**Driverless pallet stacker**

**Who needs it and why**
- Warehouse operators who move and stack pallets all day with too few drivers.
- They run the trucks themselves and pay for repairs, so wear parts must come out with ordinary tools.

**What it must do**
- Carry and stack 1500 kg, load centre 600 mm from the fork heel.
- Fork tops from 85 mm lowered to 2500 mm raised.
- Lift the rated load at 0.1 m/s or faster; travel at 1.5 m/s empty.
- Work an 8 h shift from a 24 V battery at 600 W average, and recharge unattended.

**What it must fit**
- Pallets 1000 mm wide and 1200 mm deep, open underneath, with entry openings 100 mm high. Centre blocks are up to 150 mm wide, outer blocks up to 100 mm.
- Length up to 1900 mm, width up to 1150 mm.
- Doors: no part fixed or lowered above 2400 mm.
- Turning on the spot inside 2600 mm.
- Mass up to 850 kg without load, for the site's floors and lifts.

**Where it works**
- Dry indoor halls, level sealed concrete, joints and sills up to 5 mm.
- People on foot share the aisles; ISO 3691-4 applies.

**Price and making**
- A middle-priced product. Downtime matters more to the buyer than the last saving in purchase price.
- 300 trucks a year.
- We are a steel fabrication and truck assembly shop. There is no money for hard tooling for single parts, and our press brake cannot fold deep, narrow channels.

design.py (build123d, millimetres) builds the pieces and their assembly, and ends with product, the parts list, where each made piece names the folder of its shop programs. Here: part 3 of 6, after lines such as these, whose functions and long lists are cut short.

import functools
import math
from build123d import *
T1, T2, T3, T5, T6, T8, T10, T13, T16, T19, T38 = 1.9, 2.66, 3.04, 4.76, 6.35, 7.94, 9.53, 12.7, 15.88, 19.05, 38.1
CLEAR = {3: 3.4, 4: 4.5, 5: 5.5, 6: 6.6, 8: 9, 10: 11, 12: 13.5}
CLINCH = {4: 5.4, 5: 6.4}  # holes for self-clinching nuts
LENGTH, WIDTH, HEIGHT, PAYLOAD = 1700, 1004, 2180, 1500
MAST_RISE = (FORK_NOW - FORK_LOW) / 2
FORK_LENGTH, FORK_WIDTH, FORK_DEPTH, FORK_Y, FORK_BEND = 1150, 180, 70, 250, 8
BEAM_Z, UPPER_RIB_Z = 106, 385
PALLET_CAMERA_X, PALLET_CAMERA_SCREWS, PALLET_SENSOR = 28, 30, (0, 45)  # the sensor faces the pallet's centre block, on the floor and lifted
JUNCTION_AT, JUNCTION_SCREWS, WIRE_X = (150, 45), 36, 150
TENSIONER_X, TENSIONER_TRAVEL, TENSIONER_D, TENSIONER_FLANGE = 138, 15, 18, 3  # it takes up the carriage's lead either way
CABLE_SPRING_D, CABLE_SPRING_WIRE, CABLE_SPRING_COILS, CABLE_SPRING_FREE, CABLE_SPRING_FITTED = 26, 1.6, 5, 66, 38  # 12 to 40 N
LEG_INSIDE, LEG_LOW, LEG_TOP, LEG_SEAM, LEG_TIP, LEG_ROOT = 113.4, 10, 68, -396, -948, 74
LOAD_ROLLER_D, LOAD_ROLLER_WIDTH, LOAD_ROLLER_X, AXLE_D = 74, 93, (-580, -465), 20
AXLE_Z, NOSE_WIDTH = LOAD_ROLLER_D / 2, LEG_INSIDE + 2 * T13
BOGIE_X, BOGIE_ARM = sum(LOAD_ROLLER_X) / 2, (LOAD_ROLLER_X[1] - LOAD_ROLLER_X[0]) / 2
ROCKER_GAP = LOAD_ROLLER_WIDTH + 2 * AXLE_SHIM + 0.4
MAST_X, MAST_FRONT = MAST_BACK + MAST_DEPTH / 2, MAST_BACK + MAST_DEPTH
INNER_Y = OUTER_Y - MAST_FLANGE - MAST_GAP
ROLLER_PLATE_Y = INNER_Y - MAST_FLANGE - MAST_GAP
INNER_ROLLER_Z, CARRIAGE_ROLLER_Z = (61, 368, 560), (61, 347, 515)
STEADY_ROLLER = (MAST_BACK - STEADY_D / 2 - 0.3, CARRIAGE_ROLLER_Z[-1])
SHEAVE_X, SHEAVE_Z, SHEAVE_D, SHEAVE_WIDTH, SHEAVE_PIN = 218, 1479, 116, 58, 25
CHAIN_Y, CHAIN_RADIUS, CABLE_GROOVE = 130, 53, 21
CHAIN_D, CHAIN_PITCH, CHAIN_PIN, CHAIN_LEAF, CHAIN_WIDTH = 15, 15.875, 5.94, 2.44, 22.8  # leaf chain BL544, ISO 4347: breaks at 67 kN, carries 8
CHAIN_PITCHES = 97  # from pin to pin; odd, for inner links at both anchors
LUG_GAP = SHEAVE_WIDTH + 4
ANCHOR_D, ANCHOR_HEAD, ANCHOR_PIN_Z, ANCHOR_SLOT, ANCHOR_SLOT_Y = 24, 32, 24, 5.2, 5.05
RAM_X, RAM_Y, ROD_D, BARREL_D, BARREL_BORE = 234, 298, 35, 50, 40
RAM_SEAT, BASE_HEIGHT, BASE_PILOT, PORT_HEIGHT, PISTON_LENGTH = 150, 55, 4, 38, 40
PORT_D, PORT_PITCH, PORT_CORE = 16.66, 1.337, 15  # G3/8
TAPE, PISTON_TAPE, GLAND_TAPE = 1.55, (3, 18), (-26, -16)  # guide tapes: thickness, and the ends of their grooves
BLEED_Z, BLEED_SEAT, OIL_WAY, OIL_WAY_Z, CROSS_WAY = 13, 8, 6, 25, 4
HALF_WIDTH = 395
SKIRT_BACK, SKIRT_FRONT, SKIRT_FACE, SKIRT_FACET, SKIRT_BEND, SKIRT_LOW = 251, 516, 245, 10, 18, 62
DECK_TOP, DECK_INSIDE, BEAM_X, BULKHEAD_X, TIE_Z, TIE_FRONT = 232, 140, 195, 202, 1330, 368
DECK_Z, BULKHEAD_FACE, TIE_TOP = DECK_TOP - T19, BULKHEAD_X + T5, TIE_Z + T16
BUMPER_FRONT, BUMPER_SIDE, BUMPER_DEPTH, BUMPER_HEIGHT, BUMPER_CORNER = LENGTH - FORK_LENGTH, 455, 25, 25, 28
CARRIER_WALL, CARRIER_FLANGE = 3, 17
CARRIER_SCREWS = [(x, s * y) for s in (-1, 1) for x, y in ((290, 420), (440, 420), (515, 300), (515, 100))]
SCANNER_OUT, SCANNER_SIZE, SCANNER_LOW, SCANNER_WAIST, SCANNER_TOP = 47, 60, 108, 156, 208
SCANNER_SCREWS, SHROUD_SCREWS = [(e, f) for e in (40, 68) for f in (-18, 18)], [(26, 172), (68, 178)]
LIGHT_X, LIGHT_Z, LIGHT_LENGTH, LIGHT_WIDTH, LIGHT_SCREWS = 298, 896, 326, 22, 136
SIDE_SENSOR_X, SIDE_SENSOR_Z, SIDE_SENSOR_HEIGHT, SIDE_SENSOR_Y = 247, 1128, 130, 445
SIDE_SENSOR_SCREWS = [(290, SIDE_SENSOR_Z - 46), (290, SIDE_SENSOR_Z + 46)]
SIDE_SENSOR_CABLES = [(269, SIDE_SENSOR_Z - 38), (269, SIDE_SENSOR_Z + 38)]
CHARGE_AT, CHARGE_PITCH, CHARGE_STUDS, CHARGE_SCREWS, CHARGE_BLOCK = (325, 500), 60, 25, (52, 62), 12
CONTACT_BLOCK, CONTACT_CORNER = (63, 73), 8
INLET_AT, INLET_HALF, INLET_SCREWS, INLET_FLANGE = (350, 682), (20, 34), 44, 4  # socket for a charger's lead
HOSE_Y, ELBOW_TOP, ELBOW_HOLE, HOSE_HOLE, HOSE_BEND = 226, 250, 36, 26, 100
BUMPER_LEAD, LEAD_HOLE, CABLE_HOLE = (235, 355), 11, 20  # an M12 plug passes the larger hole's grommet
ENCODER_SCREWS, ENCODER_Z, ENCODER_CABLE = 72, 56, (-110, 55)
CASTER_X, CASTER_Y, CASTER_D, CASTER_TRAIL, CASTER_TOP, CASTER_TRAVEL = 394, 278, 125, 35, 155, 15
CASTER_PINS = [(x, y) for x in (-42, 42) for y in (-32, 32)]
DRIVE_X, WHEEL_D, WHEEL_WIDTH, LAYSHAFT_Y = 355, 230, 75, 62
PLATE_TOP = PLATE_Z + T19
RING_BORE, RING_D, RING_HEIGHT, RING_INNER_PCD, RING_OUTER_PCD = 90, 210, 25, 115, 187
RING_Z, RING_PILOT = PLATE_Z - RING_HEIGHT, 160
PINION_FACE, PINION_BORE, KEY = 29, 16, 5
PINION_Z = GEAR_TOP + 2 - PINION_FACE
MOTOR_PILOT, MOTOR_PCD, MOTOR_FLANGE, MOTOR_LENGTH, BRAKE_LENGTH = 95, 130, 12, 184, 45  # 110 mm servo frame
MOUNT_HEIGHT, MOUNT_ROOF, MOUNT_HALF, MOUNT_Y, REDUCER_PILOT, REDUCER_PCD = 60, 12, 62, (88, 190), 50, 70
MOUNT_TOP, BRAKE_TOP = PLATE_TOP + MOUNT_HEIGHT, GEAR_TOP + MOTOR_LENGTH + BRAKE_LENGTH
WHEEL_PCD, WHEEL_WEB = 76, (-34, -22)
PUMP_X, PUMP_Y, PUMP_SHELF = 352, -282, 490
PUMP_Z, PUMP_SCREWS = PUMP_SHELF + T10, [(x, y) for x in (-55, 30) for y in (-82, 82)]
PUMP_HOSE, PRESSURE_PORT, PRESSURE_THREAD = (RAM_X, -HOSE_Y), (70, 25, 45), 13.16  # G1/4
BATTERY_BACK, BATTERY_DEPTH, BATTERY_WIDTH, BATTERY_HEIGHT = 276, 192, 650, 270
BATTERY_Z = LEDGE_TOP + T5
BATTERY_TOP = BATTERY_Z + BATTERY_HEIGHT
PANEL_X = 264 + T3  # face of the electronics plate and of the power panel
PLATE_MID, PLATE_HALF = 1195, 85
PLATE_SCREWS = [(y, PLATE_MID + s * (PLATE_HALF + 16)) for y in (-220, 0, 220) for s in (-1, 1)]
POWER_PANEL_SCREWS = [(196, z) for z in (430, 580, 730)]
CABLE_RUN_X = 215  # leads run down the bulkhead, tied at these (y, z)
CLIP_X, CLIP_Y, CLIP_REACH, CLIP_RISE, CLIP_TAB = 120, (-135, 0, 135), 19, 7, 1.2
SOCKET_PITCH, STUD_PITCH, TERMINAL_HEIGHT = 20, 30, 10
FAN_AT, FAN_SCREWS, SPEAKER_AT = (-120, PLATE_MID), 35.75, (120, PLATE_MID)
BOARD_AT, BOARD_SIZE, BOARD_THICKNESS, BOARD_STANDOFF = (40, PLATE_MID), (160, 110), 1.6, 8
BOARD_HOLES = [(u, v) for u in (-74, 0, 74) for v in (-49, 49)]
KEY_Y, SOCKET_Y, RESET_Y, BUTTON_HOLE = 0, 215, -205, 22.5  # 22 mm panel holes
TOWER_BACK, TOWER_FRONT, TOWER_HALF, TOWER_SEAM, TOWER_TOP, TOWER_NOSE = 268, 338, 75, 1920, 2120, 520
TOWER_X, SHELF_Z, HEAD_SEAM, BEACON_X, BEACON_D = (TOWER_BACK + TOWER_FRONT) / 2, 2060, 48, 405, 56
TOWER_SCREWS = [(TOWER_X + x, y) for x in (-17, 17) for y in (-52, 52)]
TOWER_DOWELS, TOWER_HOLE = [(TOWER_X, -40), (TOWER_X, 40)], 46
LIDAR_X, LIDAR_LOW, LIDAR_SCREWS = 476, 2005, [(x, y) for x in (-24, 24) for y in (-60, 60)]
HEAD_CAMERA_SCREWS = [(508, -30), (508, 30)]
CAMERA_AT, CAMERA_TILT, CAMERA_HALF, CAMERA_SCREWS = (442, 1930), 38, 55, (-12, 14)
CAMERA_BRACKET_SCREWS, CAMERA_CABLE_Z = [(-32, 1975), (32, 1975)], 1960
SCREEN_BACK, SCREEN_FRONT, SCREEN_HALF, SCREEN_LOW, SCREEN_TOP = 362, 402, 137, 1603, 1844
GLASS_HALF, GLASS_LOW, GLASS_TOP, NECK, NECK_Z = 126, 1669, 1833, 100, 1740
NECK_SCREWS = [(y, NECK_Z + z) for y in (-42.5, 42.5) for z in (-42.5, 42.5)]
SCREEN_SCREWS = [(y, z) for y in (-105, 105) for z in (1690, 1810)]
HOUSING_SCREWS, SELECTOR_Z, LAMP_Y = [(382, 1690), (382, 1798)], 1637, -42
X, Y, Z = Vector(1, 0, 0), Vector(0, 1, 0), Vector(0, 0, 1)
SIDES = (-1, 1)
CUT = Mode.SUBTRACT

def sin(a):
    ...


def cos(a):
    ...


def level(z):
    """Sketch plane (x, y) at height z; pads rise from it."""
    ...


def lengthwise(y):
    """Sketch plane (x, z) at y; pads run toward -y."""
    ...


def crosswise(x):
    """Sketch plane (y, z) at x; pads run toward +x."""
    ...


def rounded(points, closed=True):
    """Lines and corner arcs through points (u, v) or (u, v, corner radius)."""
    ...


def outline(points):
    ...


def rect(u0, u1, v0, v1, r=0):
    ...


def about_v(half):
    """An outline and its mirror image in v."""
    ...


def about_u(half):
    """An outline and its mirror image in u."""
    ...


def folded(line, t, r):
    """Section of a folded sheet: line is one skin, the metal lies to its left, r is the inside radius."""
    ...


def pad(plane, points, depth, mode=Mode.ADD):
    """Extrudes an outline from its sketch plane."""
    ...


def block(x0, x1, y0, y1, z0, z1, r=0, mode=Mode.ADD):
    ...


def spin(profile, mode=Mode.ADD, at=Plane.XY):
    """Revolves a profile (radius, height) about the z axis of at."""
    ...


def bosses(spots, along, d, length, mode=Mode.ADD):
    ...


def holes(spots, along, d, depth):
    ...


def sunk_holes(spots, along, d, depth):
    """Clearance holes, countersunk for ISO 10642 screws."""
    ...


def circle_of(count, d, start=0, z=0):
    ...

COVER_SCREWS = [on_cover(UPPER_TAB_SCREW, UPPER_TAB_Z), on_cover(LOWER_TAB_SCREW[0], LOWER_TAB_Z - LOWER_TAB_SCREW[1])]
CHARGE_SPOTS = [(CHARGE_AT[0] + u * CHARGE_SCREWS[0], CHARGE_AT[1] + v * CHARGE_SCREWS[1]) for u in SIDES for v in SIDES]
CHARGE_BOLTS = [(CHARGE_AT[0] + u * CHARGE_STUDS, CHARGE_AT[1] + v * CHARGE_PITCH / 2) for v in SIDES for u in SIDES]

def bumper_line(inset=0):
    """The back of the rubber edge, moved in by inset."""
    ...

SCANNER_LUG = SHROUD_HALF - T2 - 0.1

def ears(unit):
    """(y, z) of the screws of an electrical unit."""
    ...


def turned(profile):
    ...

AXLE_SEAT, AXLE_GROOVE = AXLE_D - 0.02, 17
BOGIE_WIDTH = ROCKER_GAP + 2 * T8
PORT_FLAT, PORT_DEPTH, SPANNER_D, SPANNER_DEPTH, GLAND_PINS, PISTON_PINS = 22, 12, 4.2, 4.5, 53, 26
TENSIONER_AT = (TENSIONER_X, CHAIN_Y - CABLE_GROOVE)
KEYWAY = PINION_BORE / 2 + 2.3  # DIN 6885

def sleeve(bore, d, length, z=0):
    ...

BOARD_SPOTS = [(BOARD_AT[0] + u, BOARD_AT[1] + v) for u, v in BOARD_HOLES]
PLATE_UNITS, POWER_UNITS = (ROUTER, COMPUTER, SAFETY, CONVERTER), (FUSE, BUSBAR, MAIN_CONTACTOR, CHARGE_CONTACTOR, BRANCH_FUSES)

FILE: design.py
def make_electronics_plate():
    hat = about_v([(BULKHEAD_FACE + T3, -PLATE_HALF - 28), (BULKHEAD_FACE + T3, -PLATE_HALF), (PANEL_X, -PLATE_HALF)])
    with BuildPart() as plate:
        pad(lengthwise(245), folded([(x, PLATE_MID + z) for x, z in hat], T3, 3), 490)
        pad(crosswise(PANEL_X - T3), rect(-362, 362, PLATE_MID - PLATE_HALF + 8, PLATE_MID + PLATE_HALF - 8, 5), T3)
        holes([(BULKHEAD_FACE, y, z) for y, z in PLATE_SCREWS], X, CLEAR[6], T3)  # M5 screws, with room for the spread of four bends
        holes([(PANEL_X, y, z) for unit in PLATE_UNITS for y, z in ears(unit)], -X, CLINCH[5], T3)
        holes([(PANEL_X, y, z) for y, z in BOARD_SPOTS], -X, 3, T3)
    return plate.part


def make_power_panel():
    with BuildPart() as panel:
        pad(level(400), folded([(BULKHEAD_FACE + T3, 180), (BULKHEAD_FACE + T3, 215), (PANEL_X, 215), (PANEL_X, 362)], T3, 3), 360)
        pad(crosswise(PANEL_X - T3), rect(226, 362, 325, 420, 5), T3)
        holes([(BULKHEAD_FACE, y, z) for y, z in POWER_PANEL_SCREWS], X, CLEAR[5], T3)
        holes([(PANEL_X, y, z) for unit in POWER_UNITS for y, z in ears(unit)], -X, CLINCH[5], T3)
    return panel.part


def make_interface_board():
    with BuildPart() as board:
        block(-BOARD_SIZE[0] / 2, BOARD_SIZE[0] / 2, -BOARD_SIZE[1] / 2, BOARD_SIZE[1] / 2, 0, BOARD_THICKNESS)
        holes([(u, v, 0) for u, v in BOARD_HOLES], Z, 3.2, BOARD_THICKNESS)
    return board.part


def make_contact_block():
    (x, z), (u, v) = CHARGE_AT, CONTACT_BLOCK
    with BuildPart() as insulator:
        pad(lengthwise(CHARGE_BLOCK), rect(x - u, x + u, z - v, z + v, CONTACT_CORNER), CHARGE_BLOCK)
        holes([(x, 0, z) for x, z in CHARGE_SPOTS], Y, CLEAR[6], CHARGE_BLOCK)
        holes([(x, 0, z) for x, z in CHARGE_BOLTS], Y, CLEAR[8], CHARGE_BLOCK)
    return insulator.part


def make_charge_contact():
    with BuildPart() as contact:
        block(-46, 46, -19, 19, 0, T8, 6)
        sunk_holes([(s * CHARGE_STUDS, 0, T8) for s in SIDES], -Z, 8, T8)
    return contact.part


# ---------------------------------------------------------------- tower and sensor brackets
TOWER_INSIDE = TOWER_HALF - T3
CAMERA_PLANE = Plane((CAMERA_AT[0], 0, CAMERA_AT[1]), x_dir=Y, z_dir=(cos(CAMERA_TILT), 0, -sin(CAMERA_TILT)))
CAMERA_SPOTS = [CAMERA_PLANE.from_local_coords((0, v, -3)) for v in CAMERA_SCREWS]


def make_tower_column():
    with BuildPart() as column:
        pad(level(TIE_TOP), folded(about_v([(TOWER_BACK, -TOWER_HALF), (TOWER_FRONT, -TOWER_HALF)]), T3, 3), TOWER_SEAM - TIE_TOP)
        holes([(TOWER_FRONT, y, z) for y, z in NECK_SCREWS], -X, CLINCH[5], T3)
        holes([(TOWER_FRONT, 0, NECK_Z)], -X, TOWER_HOLE, T3)
        pad(crosswise(TOWER_FRONT), [(-38, 1880, 8), (0, 1880, 8), (0, 1912, 4), (-48, 1912, 4)], -T3, CUT)  # cable window
    return column.part


def make_tower_back():
    with BuildPart() as back:
        pad(crosswise(TOWER_BACK), about_u([(TOWER_INSIDE, TIE_TOP), (TOWER_INSIDE, TOWER_TOP - T3, 4)]), T3)
    return back.part


def make_tower_foot():
    with BuildPart() as foot:
        pad(level(TIE_TOP), about_v([(TOWER_FRONT - T3, TOWER_INSIDE, 5), (TOWER_BACK + T3, TOWER_INSIDE)]), T19)
        through = lambda spots, d: holes([(x, y, TIE_TOP) for x, y in spots], Z, d, T19)
        through(TOWER_SCREWS, 10)
        through(TOWER_DOWELS, 8)
        through([(TOWER_X, 0)], TOWER_HOLE)
    return foot.part


@functools.cache
def head_shell():
    cheek = [(TOWER_BACK, TOWER_SEAM), (TOWER_FRONT, TOWER_SEAM), (366, 1934, 10), (370, 2034, 72), (TOWER_NOSE, 2046, 3), (TOWER_NOSE, TOWER_TOP), (TOWER_BACK, TOWER_TOP)]
    with BuildPart() as head:
        pad(crosswise(TOWER_BACK), folded(about_u([(TOWER_HALF, TOWER_SEAM), (TOWER_HALF, TOWER_TOP)]), T3, 3), TOWER_NOSE - TOWER_BACK)
        pad(lengthwise(TOWER_HALF), cheek, 2 * TOWER_HALF, Mode.INTERSECT)
        holes([(298, TOWER_HALF, 2076)], -Y, 14, 2 * TOWER_HALF)
        holes([(BEACON_X, 0, TOWER_TOP)], -Z, BUTTON_HOLE, T3)
        holes([(x, y, TOWER_TOP) for x, y in HEAD_CAMERA_SCREWS], -Z, CLEAR[4], T3)
    return head.part


def head_half(keep):
    """The head is too deep a channel for the brake: two angles are butt-welded along its roof and ground flush."""
    with BuildPart() as half:
        add(head_shell())
        split(bisect_by=lengthwise(HEAD_SEAM), keep=keep)
    return half.part


def make_tower_head():
    return head_half(Keep.TOP)


def make_head_cheek():
    return head_half(Keep.BOTTOM)


def make_head_shelf():
    with BuildPart() as shelf:
        pad(lengthwise(TOWER_INSIDE), folded([(TOWER_FRONT, TOWER_SEAM), (TOWER_FRONT, SHELF_Z), (TOWER_NOSE - 4, SHELF_Z)], T3, 3), 2 * TOWER_INSIDE)
        holes([(TOWER_FRONT, y, z) for y, z in CAMERA_BRACKET_SCREWS], -X, CLINCH[5], T3)
        holes([(TOWER_FRONT, 0, CAMERA_CABLE_Z)], -X, CABLE_HOLE, T3)
        holes([(BEACON_X, 0, SHELF_Z)], Z, TOWER_HOLE, T3)  # for the lidar's lead and the beacon's nut
        holes([(LIDAR_X + x, y, SHELF_Z) for x, y in LIDAR_SCREWS], Z, CLINCH[4], T3)
    return shelf.part


def make_camera_bracket():
    half = CAMERA_HALF + T2
    arm = [(TOWER_FRONT, 1928), (392, 1928, 10), (424, 1902, 10), (464, 1946, 10), (420, 1962, 10), (408, 2002, 10), (TOWER_FRONT, 2002)]
    with BuildPart() as bracket:
        pad(level(1890), folded(about_v([(480, half), (TOWER_FRONT, half)]), T2, 3), 120)
        pad(lengthwise(half), arm, 2 * half, Mode.INTERSECT)
        pad(lengthwise(half), rect(378, 391, 1960, 1988, 6), 2 * half, CUT)
        holes([spot + Y * half for spot in CAMERA_SPOTS], -Y, CLEAR[4], 2 * half)
        holes([(TOWER_FRONT, y, z) for y, z in CAMERA_BRACKET_SCREWS], X, CLEAR[5], T2)
        holes([(TOWER_FRONT, 0, CAMERA_CABLE_Z)], X, CABLE_HOLE, T2)
    return bracket.part


def make_screen_neck():
    with BuildPart() as neck:
        for wall, mode in ((0, Mode.ADD), (3, CUT)):
            half = NECK / 2 - wall
            pad(crosswise(0), rect(-half, half, -half, half, 6 - wall), SCREEN_BACK - TOWER_FRONT, mode)
    return neck.part


TRAY_HALF = SCREEN_HALF - T1 - 0.25  # with room for the powder on tray and housing


def make_screen_tray():
    half = TRAY_HALF
    with BuildPart() as tray:
        pad(level(SCREEN_LOW + 3), folded(about_v([(SCREEN_FRONT - 8, half), (SCREEN_BACK, half)]), T2, 3), SCREEN_TOP - SCREEN_LOW - 6)
        holes([(SCREEN_BACK, y, z) for y, z in NECK_SCREWS], X, CLEAR[5], T2)
        holes([(SCREEN_BACK, y, z) for y, z in SCREEN_SCREWS], X, CLEAR[4], T2)
        holes([(SCREEN_BACK, 0, NECK_Z)], X, TOWER_HOLE, T2)
        holes([(x, half, z) for x, z in HOUSING_SCREWS], -Y, CLINCH[4], 2 * half)
    return tray.part


def make_screen_housing():
    """A face with four flanges; their ends close the corners."""
    radius = 1.6
    bend, gap = radius + T1 + 0.5, T1 + 0.3
    with BuildPart() as box:
        pad(level(SCREEN_LOW + bend), folded(about_v([(SCREEN_BACK, -SCREEN_HALF), (SCREEN_FRONT, -SCREEN_HALF)]), T1, radius), SCREEN_TOP - SCREEN_LOW - 2 * bend)
        pad(lengthwise(SCREEN_HALF - bend), folded([(SCREEN_BACK, SCREEN_LOW), (SCREEN_FRONT, SCREEN_LOW), (SCREEN_FRONT, SCREEN_TOP), (SCREEN_BACK, SCREEN_TOP)], T1, radius), 2 * (SCREEN_HALF - bend))
        for y in (SCREEN_HALF, T1 - SCREEN_HALF):
            pad(lengthwise(y), rect(SCREEN_BACK, SCREEN_FRONT - bend - 1, SCREEN_LOW + gap, SCREEN_TOP - gap), T1)
        for z in (SCREEN_LOW, SCREEN_TOP - T1):
            block(SCREEN_BACK, SCREEN_FRONT - bend - 1, gap - SCREEN_HALF, SCREEN_HALF - gap, z, z + T1)
        pad(crosswise(SCREEN_FRONT), rect(-GLASS_HALF - 0.7, GLASS_HALF + 0.7, GLASS_LOW - 0.7, GLASS_TOP + 0.7, 3), -T1, CUT)
        holes([(SCREEN_FRONT, 0, SELECTOR_Z)], -X, BUTTON_HOLE, T1)
        holes([(SCREEN_FRONT, LAMP_Y, SELECTOR_Z)], -X, 12.5, T1)
        holes([(x, SCREEN_HALF, z) for x, z in HOUSING_SCREWS], -Y, CLEAR[4], 2 * SCREEN_HALF)
    return box.part


SIDE_UNIT_X, SIDE_UNIT_SCREWS = 273, 15


def make_side_bracket():
    """A fin that stands out from the side plate, with a foot and two shelves; z = 0 is its middle."""
    half, tip, bend = SIDE_SENSOR_HEIGHT / 2, WIDTH / 2, T3 + 3.5
    with BuildPart() as bracket:
        pad(level(bend - half), folded([(SIDE_SENSOR_X, tip), (SIDE_SENSOR_X, HALF_WIDTH), (302, HALF_WIDTH)], T3, 3), 2 * (half - bend))
        pad(lengthwise(tip), folded(about_v([(297, half), (SIDE_SENSOR_X, half)]), T3, 3), tip - HALF_WIDTH - bend - 3)
        through = lambda spots, d: holes([(x, HALF_WIDTH, z - SIDE_SENSOR_Z) for x, z in spots], Y, d, T3)
        through(SIDE_SENSOR_SCREWS, CLEAR[5])
        through(SIDE_SENSOR_CABLES, CABLE_HOLE)
        through([(COVER_SCREWS[0][0], SIDE_SENSOR_Z)], 15)
        holes([(SIDE_UNIT_X, SIDE_SENSOR_Y + s * SIDE_UNIT_SCREWS, -half) for s in SIDES], Z, CLEAR[4], 2 * half)
        holes([(SIDE_UNIT_X, SIDE_SENSOR_Y, -half)], Z, 11, 2 * half)
    return bracket.part


# ---------------------------------------------------------------- standard parts
def hexagon(across):
    return [(across / 2 / cos(30) * cos(60 * k), across / 2 / cos(30) * sin(60 * k)) for k in range(6)]


def screw(head, d, length, key, key_top, key_depth):
    with BuildPart() as piece:
        spin([(0, -length), (d / 2 - 0.5, -length), (d / 2, 0.5 - length), *head])
        pad(level(key_top), hexagon(key), -key_depth, CUT)
    return piece.part


@functools.cache
def cap_screw(d, length):  # ISO 4762
    head, key = {3: (5.5, 2.5), 4: (7, 3), 5: (8.5, 4), 6: (10, 5), 8: (13, 6), 10: (16, 8), 12: (18, 10)}[d]
    return screw([(d / 2, 0), (head / 2, 0), (head / 2, 0.9 * d), (0.45 * head, d), (0, d)], d, length, key, d, 0.55 * d)


@functools.cache
def button_screw(d, length):  # ISO 7380
    head, key = {4: (7.6, 2.5), 5: (9.5, 3), 6: (10.5, 4)}[d]
    return screw([(d / 2, 0), (head / 2, 0), (head / 2, 0.08 * d), (0.38 * head, 0.36 * d), (0.24 * head, 0.55 * d), (0, 0.55 * d)], d, length, key, 0.55 * d, 0.33 * d)


@functools.cache
def sunk_screw(d, length):  # ISO 10642
    return screw([(d / 2, -0.62 * d), (1.12 * d, 0), (0, 0)], d, length, {6: 4, 8: 5, 12: 8}[d], 0, 0.44 * d)


def set_screw(d, length):  # ISO 4026
    return screw([(d / 2, 0), (0, 0)], d, length, d / 2, 0, 0.78 * d)


@functools.cache
def nut(d, across, height, collar=0):
    with BuildPart() as piece:
        pad(level(0), hexagon(across), height)
        if collar:
            bosses([(0, 0, height)], Z, 0.9 * across, collar)
        holes([(0, 0, 0)], Z, d, height + collar)
    return piece.part


def clinch_nut(d):
    shank, body = CLINCH[d] / 2, {4: 7.9, 5: 8.7}[d] / 2
    return turned([(d / 2, -0.9), (shank, -0.9), (shank, 0), (body, 0), (body, 2), (d / 2, 2)])


def dowel(d, length):  # ISO 2338
    return turned([(0, 0), (d / 2 - 0.5, 0), (d / 2, 0.5), (d / 2, length - 0.5), (d / 2 - 0.5, length), (0, length)])


def diamond_pin(d, length, head):
    """A locating pin whose head bears only toward +y and -y; its shank is ground to m6."""
    with BuildPart() as pin:
        add(dowel(d + 0.01, length))
        spin(rect(d / 2 - 0.03, d, length - head, length), CUT)
        for s in SIDES:
            pad(level(length - head), about_v([(s * d / 3, 0.1), (s * d / 10, d / 2), (s * d, d / 2)]), head, CUT)
    return pin.part


def make_cable_gland():  # M12 x 1.5
    with BuildPart() as gland:
        spin([(0, -8), (6, -8), (6, 5.5), (8.35, 5.5), (8.35, 16), (6, 22), (0, 22)])
        pad(level(0), hexagon(15), 3.5)
        holes([(0, 0, -8)], Z, 6.5, 30)
    return gland.part


def make_cable_tie():
    """A self-adhesive base with its tie; z = 0 is the wall."""
    with BuildPart() as tie:
        block(-4.5, 4.5, -10, 10, 0, 4.2, 1)
        bosses([(0, -1.8, CABLE_RUN_X - BULKHEAD_FACE)], Y, 8.4, 3.6)
        holes([(0, -1.8, CABLE_RUN_X - BULKHEAD_FACE)], Y, 6.4, 3.6)
    return tie.part


def make_cable_clip():
    """A rubber-lined P-clip, closed round its cable; its screw stands on the origin."""
    with BuildPart() as clip:
        block(-6, CLIP_REACH, -6, 6, 0, CLIP_TAB, 3)
        bosses([(CLIP_REACH, -7.5, CLIP_RISE)], Y, 16, 15)
        holes([(CLIP_REACH, -7.5, CLIP_RISE)], Y, HEAVY, 15)
        holes([(0, 0, 0)], Z, 5.3, CLIP_TAB)
    return clip.part


def inner_ring(bore, d, width):
    return sleeve(bore, bore + 0.32 * (d - bore), width)


def outer_ring(bore, d, width):
    """The outer ring with its balls and seals."""
    inside = bore / 2 + 0.16 * (d - bore) + 0.05
    race = d / 2 - 0.14 * (d - bore)
    return turned([(inside, 0.3), (race, 0.3), (race, 0), (d / 2, 0), (d / 2, width), (race, width), (race, width - 0.3), (inside, width - 0.3)])


def circlip(bore, d, thick):
    with BuildPart() as clip:
        spin(rect(bore / 2, d / 2, 0, thick))
        block(0, d, -1.5, 1.5, 0, thick, mode=CUT)
    return clip.part


def guide_tape(radius, groove):
    """Lies in a groove whose outer radius is given, with a gap between its ends."""
    with BuildPart() as tape:
        spin(rect(radius - TAPE, radius, groove[0] + 0.15, groove[1] - 0.15))
        block(0, 2 * radius, -1.5, 1.5, *groove, mode=CUT)
    return tape.part


def make_key():  # DIN 6885 A
    with BuildPart() as key:
        pad(crosswise(KEYWAY - 0.3 - KEY), rect(-KEY / 2, KEY / 2, 3, 25, KEY / 2 - 0.01), KEY)
    return key.part


def make_o_ring():
    with BuildPart() as ring:
        Torus(21 + 1.25, 1.25)
    return ring.part


def make_chain_end():
    """The last inner link of a leaf chain: two pairs of leaves on the next pin."""
    with BuildPart() as link:
        for s in SIDES:
            pad(lengthwise(s * ANCHOR_SLOT_Y + CHAIN_LEAF), rect(-CHAIN_D / 2, CHAIN_D / 2, -CHAIN_D / 2, CHAIN_PITCH + CHAIN_D / 2, 7), 2 * CHAIN_LEAF)
        bosses([(0, -CHAIN_WIDTH / 2, CHAIN_PITCH)], Y, CHAIN_PIN, CHAIN_WIDTH)
        holes([(0, -10, 0)], Y, 6, 20)
    return link.part


CLEVIS_GRIP = ANCHOR_D + 0.3


def make_clevis_pin():
    r, groove = CHAIN_PIN / 2, CLEVIS_GRIP + 0.75
    return turned([(0, -2), (4.5, -2), (4.5, 0), (r, 0), (r, CLEVIS_GRIP), (2.5, CLEVIS_GRIP), (2.5, groove), (r, groove), (r, groove + 1.5), (0, groove + 1.5)])


# ---------------------------------------------------------------- bought wheels and drive units
def tyre(d, width, edge):
    return [(d / 2, -width / 2, edge), (d / 2, width / 2, edge)]


def make_load_roller():
    half, seat = LOAD_ROLLER_WIDTH / 2, 23.49
    return turned([(seat, -half), *tyre(LOAD_ROLLER_D, LOAD_ROLLER_WIDTH, 3), (seat, half), (seat, half - 14), (20, half - 14), (20, 14 - half), (seat, 14 - half)])  # seats for 6204


def make_caster_plate():
    with BuildPart() as plate:
        block(-56, 56, -46, 46, CASTER_TOP - 6, CASTER_TOP, 10)
        spin([(0, 149), (20, 149), (20, 141), (27, 141), (27, 135), (0, 135)])
        holes([(x, y, CASTER_TOP) for x, y in CASTER_PINS], -Z, CLEAR[10], 6)
    return plate.part


def make_caster_fork():
    axle = (-CASTER_TRAIL, CASTER_D / 2)
    with BuildPart() as fork:
        spin([(0, 129), (35, 129), (35, 148.9), (20.05, 148.9), (20.05, 141.05), (27.05, 141.05), (27.05, 134.95), (0, 134.95)])
        for y in (30, -25):
            pad(lengthwise(y), [(22, 133), (-28, 133), (axle[0] - 18, axle[1] - 14, 12), (axle[0] + 14, axle[1] - 16, 12)], 5)
        bosses([(axle[0], 37, axle[1])], -Y, 20, 74)
    return fork.part


def make_caster_wheel():
    return turned([(10.05, -24.9), (22, -24.9), (22, -10), (44, -10), (46, -22), *tyre(CASTER_D, 44, 6), (46, 22), (44, 10), (22, 10), (22, 24.9), (10.05, 24.9)])


AXLE = Plane((0, 0, WHEEL_D / 2), x_dir=X, z_dir=Y)  # heights in this plane are y
LAYSHAFT = Plane((0, LAYSHAFT_Y, 0))
HUB_BEARING, HUB_BEARING_Y = (30, 62, 17), (4, 30)  # 30206, taper rollers
CASE_Z, HELICAL_Z = 238, (245, 263)


def make_gearbox_case():
    with BuildPart() as case:
        with BuildSketch(level(CASE_Z)):
            Circle(72)
            with Locations((0, LAYSHAFT_Y)):
                Circle(56)
            Polygon(*about_u([(72 * cos(15), 72 * sin(15)), (56 * cos(15), LAYSHAFT_Y + 56 * sin(15))]), align=None)
        extrude(amount=RING_Z - 2 - CASE_Z)
        spin([(0, CASE_Z), (71, CASE_Z), (71, RING_Z), (RING_BORE / 2, RING_Z), (RING_BORE / 2, RING_Z + 5), (0, RING_Z + 5)])
        block(-44, 44, 42, 100, WHEEL_D / 2, CASE_Z, 14)
        spin([(0, -6), (40, -6), (40, 42), (86, 42, 8), (86, 104, 14), (0, 104)], at=AXLE)
        spin([(0, -6), (31, -6), (31, 21), (27, 21), (27, 30), (31, 30), (31, 49), (80, 49), (80, 96, 8), (0, 96)], CUT, AXLE)
        spin([(0, 180), (13, 180), (13, 200), (12.05, 200), (12.05, HELICAL_Z[0] - 0.1), (51, HELICAL_Z[0] - 0.1), (51, HELICAL_Z[1] + 0.1), (0, HELICAL_Z[1] + 0.1)], CUT, LAYSHAFT)
        spin([(0, HELICAL_Z[0] - 0.1), (16, HELICAL_Z[0] - 0.1), (16, HELICAL_Z[1] + 0.1), (12.05, HELICAL_Z[1] + 0.1), (12.05, RING_Z + 5), (0, RING_Z + 5)], CUT)
        holes(circle_of(8, RING_INNER_PCD, 22.5, RING_Z), -Z, 8, 15)
    return case.part


def make_gearbox_input():
    with BuildPart() as shaft:
        spin([(0, HELICAL_Z[0]), (13.9, HELICAL_Z[0]), (13.9, HELICAL_Z[1]), (12, HELICAL_Z[1]), (12, 300), (17, 300), (17, 345), (9.5, 345), (9.5, 310), (0, 310)])
        block(0, 12.3, -3, 3, 310, 345, mode=CUT)  # keyway
    return shaft.part


def make_gearbox_layshaft():
    return turned([(0, 172), (8, 172), (10.9, 192), (12, 202), (12, HELICAL_Z[0]), (47.9, HELICAL_Z[0]), (47.9, HELICAL_Z[1]), (0, HELICAL_Z[1])])


def make_gearbox_output():
    with BuildPart() as shaft:
        spin([(0, WHEEL_WEB[0]), (25, WHEEL_WEB[0]), (25, WHEEL_WEB[1]), (50, WHEEL_WEB[1]), (50, -8), (20, -8), (20, 4), (15, 4), (15, 47), (20, 47), (20, 72), (56, 72), (57, 70.3), (77, 73.2), (77, 88), (0, 88)], at=AXLE)
        holes([AXLE.from_local_coords(p) for p in circle_of(5, WHEEL_PCD, z=WHEEL_WEB[1])], Y, 10, 14)
    return shaft.part


def make_drive_wheel():
    half = WHEEL_WIDTH / 2
    with BuildPart() as wheel:
        spin([(25, WHEEL_WEB[0]), (84, WHEEL_WEB[0]), (88, -half), *tyre(WHEEL_D, WHEEL_WIDTH, 7), (88, half), (84, WHEEL_WEB[1], 8), (25, WHEEL_WEB[1])], at=AXLE)
        holes([AXLE.from_local_coords(p) for p in circle_of(5, WHEEL_PCD, z=WHEEL_WEB[0])], Y, CLEAR[10], 12)
    return wheel.part


def slewing_ring(profile, pcd, d):
    with BuildPart() as ring:
        spin(profile)
        holes(circle_of(8, pcd, 22.5), Z, d, RING_HEIGHT)
    return ring.part


def make_slewing_inner_ring():
    return slewing_ring([(RING_BORE / 2, 0), (73.95, 0), (73.95, 8), (78.45, 12.5), (73.95, 17), (73.95, RING_HEIGHT), (RING_BORE / 2, RING_HEIGHT)], RING_INNER_PCD, CLEAR[8])


def make_slewing_outer_ring():
    pilot = RING_PILOT / 2 - 0.02  # h7
    return slewing_ring([(74, 0), (RING_D / 2, 0), (RING_D / 2, RING_HEIGHT), (pilot, RING_HEIGHT), (pilot, RING_HEIGHT + 3.4), (pilot - 0.6, RING_HEIGHT + 4), (76, RING_HEIGHT + 4),
                         (76, RING_HEIGHT), (74, RING_HEIGHT - 1), (74, 17.02), (78.52, 12.5), (74, 7.98)], RING_OUTER_PCD, 8)


def make_traction_stator():
    with BuildPart() as case:
        block(-55, 55, -55, 55, 0, MOTOR_FLANGE, 10)
        spin([(0, -4), (MOTOR_PILOT / 2, -4), (MOTOR_PILOT / 2, 0), (52, 0), (52, MOTOR_LENGTH), (0, MOTOR_LENGTH)])
        for z in range(30, MOTOR_LENGTH - 30, 14):
            spin(rect(48, 52, z, z + 6), CUT)
        block(-26, 26, -74, -40, MOTOR_LENGTH - 50, MOTOR_LENGTH - 4, 5)  # terminal box
        spin([(0, -4), (10.05, -4), (10.05, 29.9), (30.5, 29.9), (30.5, 150.1), (10.05, 150.1), (10.05, MOTOR_LENGTH), (0, MOTOR_LENGTH)], CUT)
        holes(circle_of(4, MOTOR_PCD, 45), Z, CLEAR[8], MOTOR_FLANGE)
    return case.part


def make_traction_rotor():
    top = MOTOR_LENGTH + BRAKE_LENGTH + 15
    with BuildPart() as rotor:
        spin([(0, -50), (9.5, -50), (9.5, -6), (10, -6), (10, 30), (30, 30), (30, 150), (10, 150), (10, MOTOR_LENGTH + 8), (40, MOTOR_LENGTH + 8), (40, MOTOR_LENGTH + 14), (7, MOTOR_LENGTH + 14), (7, top), (0, top)])
        block(0, 12, -3, 3, -48, -20)  # key, 6 x 6
    return rotor.part


def make_traction_brake():
    return turned([(41, 0), (51, 0), (51, BRAKE_LENGTH, 4), (7.5, BRAKE_LENGTH), (7.5, 14.3), (41, 14.3)])


def make_traction_encoder():
    return turned([(7.5, 0), (34, 0), (34, 30, 6), (0, 30), (0, 16), (7.5, 16)])


REDUCER_LENGTH, SERVO_LENGTH = 105, 100


def make_steering_reducer():
    with BuildPart() as case:
        spin([(0, -3), (REDUCER_PILOT / 2, -3), (REDUCER_PILOT / 2, 0), (40, 0), (40, 85, 2), (0, 85)])
        block(-31, 31, -31, 31, 85, REDUCER_LENGTH, 8)
        spin([(0, -3), (12.55, -3), (12.55, 19.9), (24.1, 19.9), (24.1, 40.1), (0, 40.1)], CUT)
        holes(circle_of(4, REDUCER_PCD, 45), Z, 6, 16)
    return case.part


def make_steering_shaft():
    """The planet carrier with its keyed shaft; z = 0 is the pinion's lower face."""
    face = MOUNT_TOP - PINION_Z
    with BuildPart() as shaft:
        spin([(0, 16), (2.5, 16), (2.5, 0.5), (PINION_BORE / 2, 0.5), (PINION_BORE / 2, PINION_FACE), (12.5, PINION_FACE), (12.5, face + 20), (24, face + 20), (24, face + 40), (0, face + 40)])
        add(make_key(), mode=CUT)
    return shaft.part


def make_steering_motor():
    with BuildPart() as case:
        block(-30, 30, -30, 30, 0, SERVO_LENGTH, 9)
        block(30, 42, -12, 12, SERVO_LENGTH - 34, SERVO_LENGTH - 8, 2)
    return case.part


def make_steering_encoder():
    with BuildPart() as cap:
        spin([(0, 0), (28, 0), (28, 28, 5), (0, 28)])
        block(20, 40, -9, 9, 5, 23, 2)
    return cap.part


# ---------------------------------------------------------------- bought hydraulics and electrics
BLOCK_HEIGHT, TANK_NECK, VALVE_AT, CONTACTOR_SCREWS, PLUG_SCREWS = 75, 110, (-12, 46), (62, 148), (950, 1050)


def make_valve_block():
    """Manifold with gear pump, check and relief valves, and a tee for the two hoses."""
    x, y = PUMP_HOSE[0] - PUMP_X, PUMP_HOSE[1] - PUMP_Y
    with BuildPart() as manifold:
        block(-78, 78, -94, 94, 0, 12, 8)
        block(-70, 70, -62, 62, 12, BLOCK_HEIGHT, 5)
        block(x - 15, -70, y - 18, y + 18, 28, 64, 3)
        bosses([(x, y, 28)], -Z, 19, 18)  # G3/8
        bosses([(x, y + 18, 46)], Y, 19, 18)  # G3/8
        bosses([(0, 0, 0)], -Z, TANK_NECK, 20)
        bosses([(0, 0, 0)], -Z, 70, 80)  # the pump, in the tank
        bosses([(20, 0, -80)], -Z, 16, 140)  # suction pipe
        holes([(VALVE_AT[0], 62, VALVE_AT[1])], -Y, 20, 26)
        bosses([(70, -30, 45)], X, 22, 20)  # relief valve
        holes([PRESSURE_PORT], -X, PRESSURE_THREAD, 13)
        spin([(0, -60.1), (18.1, -60.1), (18.1, -39.9), (7.05, -39.9), (7.05, BLOCK_HEIGHT), (0, BLOCK_HEIGHT)], CUT)
        holes([(x, y, 0) for x, y in PUMP_SCREWS], Z, CLEAR[8], 12)
    return manifold.part


def make_oil_tank():
    """Holds 4.5 L up to the filler; the rods displace 2.3 L."""
    with BuildPart() as tank:
        block(-82, 82, -90, 90, -233, -22, 22)
        bosses([(0, 0, 0)], -Z, TANK_NECK + 6, 22)
        block(-79, 79, -87, 87, -230, -25, 19, CUT)
        holes([(0, 0, 0)], -Z, TANK_NECK, 25)
        bosses([(81, 0, -50)], X, 32, 12)  # filler
    return tank.part


def make_pump_motor():
    with BuildPart() as motor:
        block(45, 60, -12, 12, 52, 158)
        bosses([(0, 50, z) for z in (130, 160)], Y, 14, 20)
        spin([(7.05, 0), (57, 0), (57, 180, 8), (0, 180), (0, 170.1), (7.05, 170.1), (7.05, 150.1), (25, 150.1), (25, 120.1), (39, 120.1), (39, 19.9), (7.05, 19.9)])
        holes([(60, 0, z) for z in CONTACTOR_SCREWS], -X, 5, 12)
    return motor.part


def make_pump_rotor():
    """Pump gear, shaft, armature and commutator."""
    motor = [(7, 20), (38.5, 20), (38.5, 120), (21, 120), (21, 150), (7, 150), (7, 170), (0, 170)]
    return turned([(0, -60), (18, -60), (18, -40), (7, -40), *[(r, BLOCK_HEIGHT + z) for r, z in motor]])


def make_pump_contactor():
    with BuildPart() as contactor:
        block(60, 63, -15, 15, 54, 156)
        block(63, 95, -30, 30, 70, 140, 5)
        bosses([(95, y, 120) for y in (-15, 15)], X, 12, 8)
        holes([(60, 0, z) for z in CONTACTOR_SCREWS], X, CLEAR[5], 3)
    return contactor.part


def make_lowering_valve():
    return turned([(0, -24), (10, -24), (10, 0), (13, 0), (13, 8), (19, 8), (19, 50, 2), (0, 50)])


def make_burst_valve():
    with BuildPart() as valve:
        pad(level(0), hexagon(21), 12)
        spin([(0, 1 - PORT_DEPTH), (PORT_D / 2, 1 - PORT_DEPTH), (PORT_D / 2, 24), (0, 24)])  # G3/8
        holes([(0, 0, 24)], -Z, 6, 40)
    return valve.part


def make_hose_elbow():
    """Swivel nut, bent tube and ferrule of a hose; the origin is on the cylinder's axis, level with its port."""
    seat, bend, top = -PORT_FLAT - 24, 18, ELBOW_TOP - RAM_SEAT - PORT_HEIGHT
    rise = HOSE_Y - RAM_Y
    path = crosswise(0) * rounded([(seat, 0), (rise, 0, bend), (rise, top)], closed=False)
    with BuildPart() as elbow:
        pad(lengthwise(seat + 8), hexagon(22), 16)
        bosses([(0, rise, bend + 2)], Z, 17, top - bend - 2)
        for d, mode in ((10, Mode.ADD), (6, CUT)):
            sweep(Face(Wire.make_circle(d / 2, lengthwise(seat))), path, mode=mode)
        holes([(0, seat, 0)], Y, PORT_D, 8)  # G3/8
    return elbow.part


def make_bleed_screw():
    with BuildPart() as bleeder:
        spin([(0, -6.5), (2.5, -6.5), (2.5, 2.5 - BLEED_SEAT / 2), (BLEED_SEAT / 2, 0), (0, 0)])
        pad(level(0), hexagon(8), 5)
    return bleeder.part


def make_pressure_sensor():
    with BuildPart() as sensor:
        spin([(0, -10), (PRESSURE_THREAD / 2, -10), (PRESSURE_THREAD / 2, 0), (10, 0), (10, 40, 2), (6, 40), (6, 48), (0, 48)])  # G1/4
        pad(level(0), hexagon(22), 9)
    return sensor.part


def make_battery():
    half = BATTERY_WIDTH / 2
    with BuildPart() as case:
        block(BATTERY_BACK, BATTERY_BACK + BATTERY_DEPTH, -half, half, BATTERY_Z, BATTERY_TOP, 8)
        for s in SIDES:  # hand grips
            block(395, 445, s * 200 - 60, s * 200 + 60, BATTERY_TOP - 25, BATTERY_TOP, 12, CUT)
        block(392, 438, half - 14, half, 985, 1015, mode=CUT)  # socket
        holes([(415, half, z) for z in PLUG_SCREWS], -Y, 5, 14)
    return case.part


def make_battery_plug():
    half = BATTERY_WIDTH / 2
    with BuildPart() as plug:
        block(392, 438, half - 14, half, 985, 1015)
        block(382, 448, half, half + 4, 942, 1058, 1)
        block(382, 448, half, half + 33, 960, 1040, 4)
        holes([(415, half, z) for z in PLUG_SCREWS], Y, CLEAR[5], 4)
    return plug.part

def make_charging_socket():
    """A flange with a sprung lid; z = 0 is the side plate's face, and two studs stand behind it."""
    u, v = INLET_HALF
    with BuildPart() as inlet:
        block(-u - 8, u + 8, -INLET_SCREWS - 8, INLET_SCREWS + 8, 0, INLET_FLANGE, 8)
        block(-u, u, -v, v, -30, 0, 6)
        block(-u - 3, u + 3, -v - 2, v + 2, INLET_FLANGE, 16, 8)
        bosses([(0, s * (v - 12), -30) for s in SIDES], -Z, 14, TERMINAL_HEIGHT)
        holes([(0, s * INLET_SCREWS, 0) for s in SIDES], Z, CLEAR[5], INLET_FLANGE)
    return inlet.part


def terminals(sizes):
    """(u, v) of a unit's sockets and of its studs, row by row from the top."""
    sockets, studs = sizes[5:]
    top = (len(sockets) + len(studs) - 1) / 2
    spots = lambda rows, pitch, first: [((k - (count - 1) / 2) * pitch, (top - row) * STUD_PITCH) for row, count in enumerate(rows, first) for k in range(count)]
    return spots(sockets, SOCKET_PITCH, 0), spots(studs, STUD_PITCH, len(sockets))


def unit(sizes, fins=False):
    """An electrical unit on a foot with two ears; its sockets and studs face +z."""
    y, z, width, height, depth = sizes[:5]
    w, h = width / 2 - 15, height / 2
    with BuildPart() as case:
        block(-width / 2, width / 2, -h, h, 0, 3, 3)
        block(-w, w, -h, h, 3, depth, 4)
        for spots, d in zip(terminals(sizes), (12, 14)):
            if spots:
                bosses([(u, v, depth) for u, v in spots], Z, d, TERMINAL_HEIGHT)
        if fins:
            with BuildSketch(level(3)):
                with GridLocations(10, height, int(w / 5) - 1, 2):
                    Rectangle(5, 24)
            extrude(amount=depth, mode=CUT)
        holes([(u - y, v - z, 0) for u, v in ears(sizes)], Z, CLEAR[5], 3)
    return case.part


def make_plug():
    return turned([(6, 1), (7.5, 1), (7.5, 12), (6.5, 12), (6.5, 22), (5, 28), (3.8, 28), (3.8, TERMINAL_HEIGHT), (6, TERMINAL_HEIGHT)])


def square_unit(depth, profile):
    with BuildPart() as case:
        block(-41, 41, -41, 41, 0, depth, 5)
        spin(profile, CUT)
        holes([(u * FAN_SCREWS, v * FAN_SCREWS, 0) for u in SIDES for v in SIDES], Z, CLEAR[4], depth)
    return case.part


def make_fan():
    with BuildPart() as fan:
        add(square_unit(25.5, rect(16, 38, 0, 25.5)))
        with BuildSketch(level(4)):
            with PolarLocations(27, 7):
                Rectangle(25, 8)
        extrude(amount=3)
    return fan.part


def make_speaker():
    return square_unit(25.5, [(0, 0), (34, 0), (10, 14), (0, 14)])


def make_board_spacer():
    with BuildPart() as spacer:
        pad(level(0), hexagon(5.5), BOARD_STANDOFF)
        bosses([(0, 0, 0)], -Z, 3, 5)
        holes([(0, 0, BOARD_STANDOFF)], -Z, 3, 6)
    return spacer.part


def panel_part(front, d, length):
    """A round fitting whose face is on z = 0; a threaded barrel passes through the panel."""
    return turned([(0, -length), (d / 2 - 0.5, -length), (d / 2 - 0.5, -14), (d / 2, -14), (d / 2, 0), *front])


def make_stop_button():
    return panel_part([(15, 0), (15, 7), (11, 7), (11, 11), (20, 11), (20, 20, 4), (0, 23)], 22, 42)


def knob(depth, blade):
    with BuildPart() as switch:
        add(panel_part([(15, 0), (15, 6, 2), (0, 6)], 22, depth))
        block(-2.5, 2.5, -blade, blade, 6, 20, 2)
    return switch.part


def make_key_switch():
    return knob(42, 17)


def make_selector():
    return knob(16, 12)


def make_service_socket():
    return panel_part([(23, 0), (23, 9, 4), (17, 9), (17, 6), (0, 6)], 22, 36)


def make_small_button():
    return panel_part([(7.5, 0), (7.5, 2, 1), (4.5, 2), (4.5, 3), (0, 3)], 12, 16)


def make_beacon():
    top = HEIGHT - TOWER_TOP
    lens, cap = BEACON_D / 2, top - 10
    return panel_part([(lens - 2, 0), (lens, cap), (lens + 1.5, cap), (lens + 1.5, top, 3), (0, top)], 22, 18)


def make_antenna():
    with BuildPart() as antenna:
        block(-58, 44, -13, 13, 0, 38, 4)
        block(30, 58, -13, 13, 8, 38, 4)
        chamfer(antenna.faces().sort_by(Axis.Z)[-1].edges(), 2)
        bosses([(0, 0, 0)], -Z, 16, 16)
    return antenna.part


def barrel_sensor(d, length, across, seat):
    """A threaded sensor; z = 0 is its face, and its lock nut bears at z = seat."""
    with BuildPart() as sensor:
        bosses([(0, 0, 0)], Z, d, length)
        pad(level(seat), hexagon(across), 4)
    return sensor.part


def make_mast_switch():
    return barrel_sensor(12, 45, 17, T5 + 2)


def make_steering_switch():
    return barrel_sensor(12, PLATE_TOP - RING_Z + 6, 17, PLATE_TOP - RING_Z)


def make_tip_sensor():
    return barrel_sensor(18, 55, 24, T6)


def make_pallet_sensor():
    return barrel_sensor(18, 55, 24, T10)


def make_scanner():
    half = SCANNER_SIZE / 2
    with BuildPart() as scanner:
        block(SCANNER_OUT - half, SCANNER_OUT + half, -half, half, SCANNER_WAIST, SCANNER_TOP, 4)
        spin([(0, SCANNER_LOW), (23, SCANNER_LOW, 4), (26, SCANNER_WAIST), (0, SCANNER_WAIST)], at=Plane((SCANNER_OUT, 0, 0)))
        bosses([(SCANNER_OUT - half, 0, 180)], -X, 16, 14)
        holes([(e, f, SCANNER_TOP) for e, f in SCANNER_SCREWS], -Z, 4, 9)
        bosses([(e, -SCANNER_LUG, z) for e, z in SHROUD_SCREWS], Y, 9, 2 * SCANNER_LUG)
        for s in SIDES:
            holes([(e, s * SCANNER_LUG, z) for e, z in SHROUD_SCREWS], -s * Y, 4, 9)
    return scanner.part


def round_the_skirt(section):
    """Sweeps a section (out from the back of the rubber edge, up from its top) along the bumper."""
    path = level(SKIRT_LOW) * rounded(bumper_line(), closed=False)
    with BuildPart() as edge:
        sweep(Plane(path @ 0, x_dir=-Y, z_dir=-X) * outline(section), path)
    return edge.part


def make_bumper():
    nose = BUMPER_HEIGHT / 2 - 1
    return round_the_skirt([(0, 0), (BUMPER_DEPTH, 0, nose), (BUMPER_DEPTH, -BUMPER_HEIGHT, nose), (0, -BUMPER_HEIGHT)])


def make_bumper_carrier():
    wall, low = CARRIER_WALL, -T16 - CARRIER_WALL
    with BuildPart() as carrier:
        add(round_the_skirt([(0, 0), (0, -BUMPER_HEIGHT), (-wall, -BUMPER_HEIGHT), (-wall, low), (-CARRIER_FLANGE, low), (-CARRIER_FLANGE, -T16), (-wall, -T16), (-wall, 0)]))
        holes([(x, y, SKIRT_LOW + low) for x, y in CARRIER_SCREWS], Z, CLEAR[5], wall)
    return carrier.part


def make_light_strip():
    with BuildPart() as strip:
        block(-LIGHT_WIDTH / 2, LIGHT_WIDTH / 2, -LIGHT_LENGTH / 2, LIGHT_LENGTH / 2, 0, 8, 3)
        fillet(strip.faces().sort_by(Axis.Z)[-1].edges(), 2)
        holes([(0, s * LIGHT_SCREWS, 0) for s in SIDES], Z, 4, 6)
    return strip.part


def make_side_camera():
    with BuildPart() as camera:
        block(-19, 17, -30, 30, 0, 42, 5)
        bosses([(17, 0, 24)], X, 24, 8)
        holes([(0, s * SIDE_UNIT_SCREWS, 0) for s in SIDES], Z, 4, 9)
    return camera.part


def make_side_range_sensor():
    with BuildPart() as sensor:
        block(-19, 21, -28, 28, 0, 20, 5)
        spin([(0, 20), (19, 20), (17, 42, 5), (0, 42)])
        bosses([(0, 0, 0)], -Z, 9, 48)  # stem
        holes([(0, s * SIDE_UNIT_SCREWS, 0) for s in SIDES], Z, 4, 9)
    return sensor.part


def make_lidar():
    with BuildPart() as lidar:
        block(-40, 40, -52, 52, LIDAR_LOW + 24, SHELF_Z, 16)
        block(-38.5, 38.5, -50.5, 50.5, LIDAR_LOW, LIDAR_LOW + 24, 16)  # window
        fillet(lidar.faces().sort_by(Axis.Z)[0].edges(), 3)
        block(-34, 34, -67, 67, SHELF_Z - 4, SHELF_Z, 6)
        holes([(x, y, SHELF_Z) for x, y in LIDAR_SCREWS], -Z, CLEAR[4], 4)
    return lidar.part


def make_head_camera():
    with BuildPart() as camera:
        block(478, TOWER_NOSE - 2, -40, 40, TOWER_TOP - T3 - 44, TOWER_TOP - T3, 4)
        bosses([(TOWER_NOSE - 2, y, TOWER_TOP - 27) for y in (-20, 20)], X, 26, 3)
        holes([(x, y, TOWER_TOP - T3) for x, y in HEAD_CAMERA_SCREWS], -Z, 4, 9)
    return camera.part


def make_depth_camera():
    with BuildPart() as camera:
        block(-CAMERA_HALF, CAMERA_HALF, -50, 50, -16, 16, 5)
        block(-CAMERA_HALF, CAMERA_HALF, -50, 50, 4, 5, 5, CUT)  # seam of its bezel
        block(1 - CAMERA_HALF, CAMERA_HALF - 1, -49, 49, 4, 5, 4)
        block(5 - CAMERA_HALF, CAMERA_HALF - 5, 47, 50, 16, 24)  # visor
        block(-44, 44, -38, 38, 15, 16, 4, CUT)
        for s in SIDES:
            holes([(s * CAMERA_HALF, v, -3) for v in CAMERA_SCREWS], -s * X, 4, 9)
    return camera.part


def make_screen():
    back = SCREEN_BACK + T2
    with BuildPart() as screen:
        pad(crosswise(back + 18), rect(-GLASS_HALF, GLASS_HALF, GLASS_LOW, GLASS_TOP, 3), SCREEN_FRONT + 0.5 - back - 18)
        bosses([(back, y, z) for y, z in SCREEN_SCREWS], X, 12, 18)
        holes([(back, y, z) for y, z in SCREEN_SCREWS], X, 4, 10)
    return screen.part


def make_pallet_camera():
    with BuildPart() as camera:
        block(T10 + 2, 48, -44, 44, 66, BEAM_Z, 4)
        bosses([(T10 + 2, y, 82) for y in (-22, 22)], -X, 24, 6)
        holes([(PALLET_CAMERA_X, s * PALLET_CAMERA_SCREWS, BEAM_Z) for s in SIDES], -Z, 5, 14)
    return camera.part


def make_junction_box():
    with BuildPart() as box:
        block(-28, 28, -44, 44, 0, 3, 4)
        block(-28, 28, -28, 28, 3, 55, 5)
        holes([(0, s * JUNCTION_SCREWS, 0) for s in SIDES], Z, CLEAR[5], 3)
    return box.part


WIRE_OUT = ENCODER_Z + 30


def make_height_encoder():
    with BuildPart() as case:
        block(122, BEAM_X, -36, 36, ENCODER_Z - 30, ENCODER_Z + 24, 6)
        pad(crosswise(BEAM_X - 4), rect(-80, 80, ENCODER_Z - 14, ENCODER_Z + 14, 5), 4)
        bosses([(WIRE_X, -15, ENCODER_Z + 24)], Z, 14, 6)
        bosses([(156, -36, ENCODER_Z - 3)], -Y, 44, 26)
        holes([(BEAM_X, s * ENCODER_SCREWS, ENCODER_Z) for s in SIDES], -X, CLEAR[5], 4)
    return case.part


def make_wire_end():
    with BuildPart() as end:
        pad(level(-8), hexagon(10), 8)
        bosses([(0, 0, 0)], Z, 5, 10)
    return end.part


# ---------------------------------------------------------------- places; of a pair, copy 1 is on the -y side
HERE, DRIVE, MAST, CARRIAGE = Pos(), Pos(DRIVE_X, 0, 0), Pos(0, 0, MAST_RISE), Pos(0, 0, 2 * MAST_RISE)
OVER, ABOUT = Rot(180, 0, 0), Rot(0, 0, 180)


def pair(x, y, z):
    return [Pos(x, s * y, z) for s in SIDES]


def facing(x, y, z):
    return [Pos(x, -y, z) * ABOUT, Pos(x, y, z)]


def flipped(x, y, z):
    return [Pos(x, -y, z) * OVER, Pos(x, y, z)]


def seats(spots, way, within=HERE):
    """Places whose z points along way."""
    return [within * Plane(Vector(spot), x_dir=X if abs(way.X) < 1e-6 else Y if abs(way.Y) < 1e-6 else Z, z_dir=way).location for spot in spots]


def outward(spots, within=HERE, way=1):
    """Places at (x, y, z) and its mirror image whose z points away from the middle plane (way = -1: toward it)."""
    return [p for s in SIDES for p in seats([(x, s * y, z) for x, y, z in spots], Y * (s * way), within)]


def along(places, *heights):
    return [p * Pos(0, 0, h) for p in places for h in heights]


def on_face(x, spots):
    return seats([(x, y, z) for y, z, *_ in spots], X)


GUIDE_SEATS = outward([(MAST_X, INNER_Y, z) for z in INNER_ROLLER_Z], MAST) + outward([(MAST_X, ROLLER_PLATE_Y, z) for z in CARRIAGE_ROLLER_Z], CARRIAGE)
STEADY_SEATS = outward([(STEADY_ROLLER[0], ROLLER_PLATE_Y, STEADY_ROLLER[1])], CARRIAGE)
STUB_SEATS = GUIDE_SEATS + STEADY_SEATS
LEG_BARS = [Pos(0, s * FORK_Y + k * (LEG_INSIDE + T13) / 2, 0) for s in SIDES for k in SIDES]
LOAD_SEATS = seats([(x, s * FORK_Y, AXLE_Z) for s in SIDES for x in LOAD_ROLLER_X], Y)
BOGIES = seats([(BOGIE_X, s * FORK_Y, AXLE_Z) for s in SIDES], Y)
ROCKERS = along(BOGIES, -BOGIE_WIDTH / 2, ROCKER_GAP / 2)
ROLLER_SCREW_SEATS = [p for rocker in ROCKERS for x, s in zip(LOAD_ROLLER_X, SIDES) for p in seats([(x + s * (AXLE_GROOVE / 2 + 11.99), rocker.position.Y + T8 / 2, AXLE_Z)], X * s)]
DOG_Y = ROLLER_PLATE_Y - 1.5 * T13
TENSIONER = CARRIAGE * Pos(*TENSIONER_AT, BEAM_Z - CABLE_SPRING_FITTED - TENSIONER_FLANGE)
SHEAVE_SEATS = outward([(SHEAVE_X, CHAIN_Y, SHEAVE_Z)], MAST)
PIN_SEATS = outward([(SHEAVE_X, CHAIN_Y + LUG_GAP / 2 + T13, SHEAVE_Z)], MAST, -1)
ANCHOR_SEATS = pair(SHEAVE_X + CHAIN_RADIUS, CHAIN_Y, TIE_TOP) + [CARRIAGE * p for p in pair(SHEAVE_X - CHAIN_RADIUS, CHAIN_Y, BEAM_Z + T19)]
CHAIN_SPAN = (SHEAVE_Z - TIE_TOP) + math.pi * CHAIN_RADIUS + (SHEAVE_Z - BEAM_Z - T19)  # from seat to seat
ANCHOR_LIFT = (CHAIN_SPAN - CHAIN_PITCHES * CHAIN_PITCH) / 2 - ANCHOR_PIN_Z  # of each anchor's shoulder above its seat, with new chains
CLEVIS_SEATS = [p * Pos(0, ANCHOR_D / 2, ANCHOR_LIFT + ANCHOR_PIN_Z) * Rot(90, 0, 0) for p in ANCHOR_SEATS]
CASTERS = pair(CASTER_X, CASTER_Y, 0)
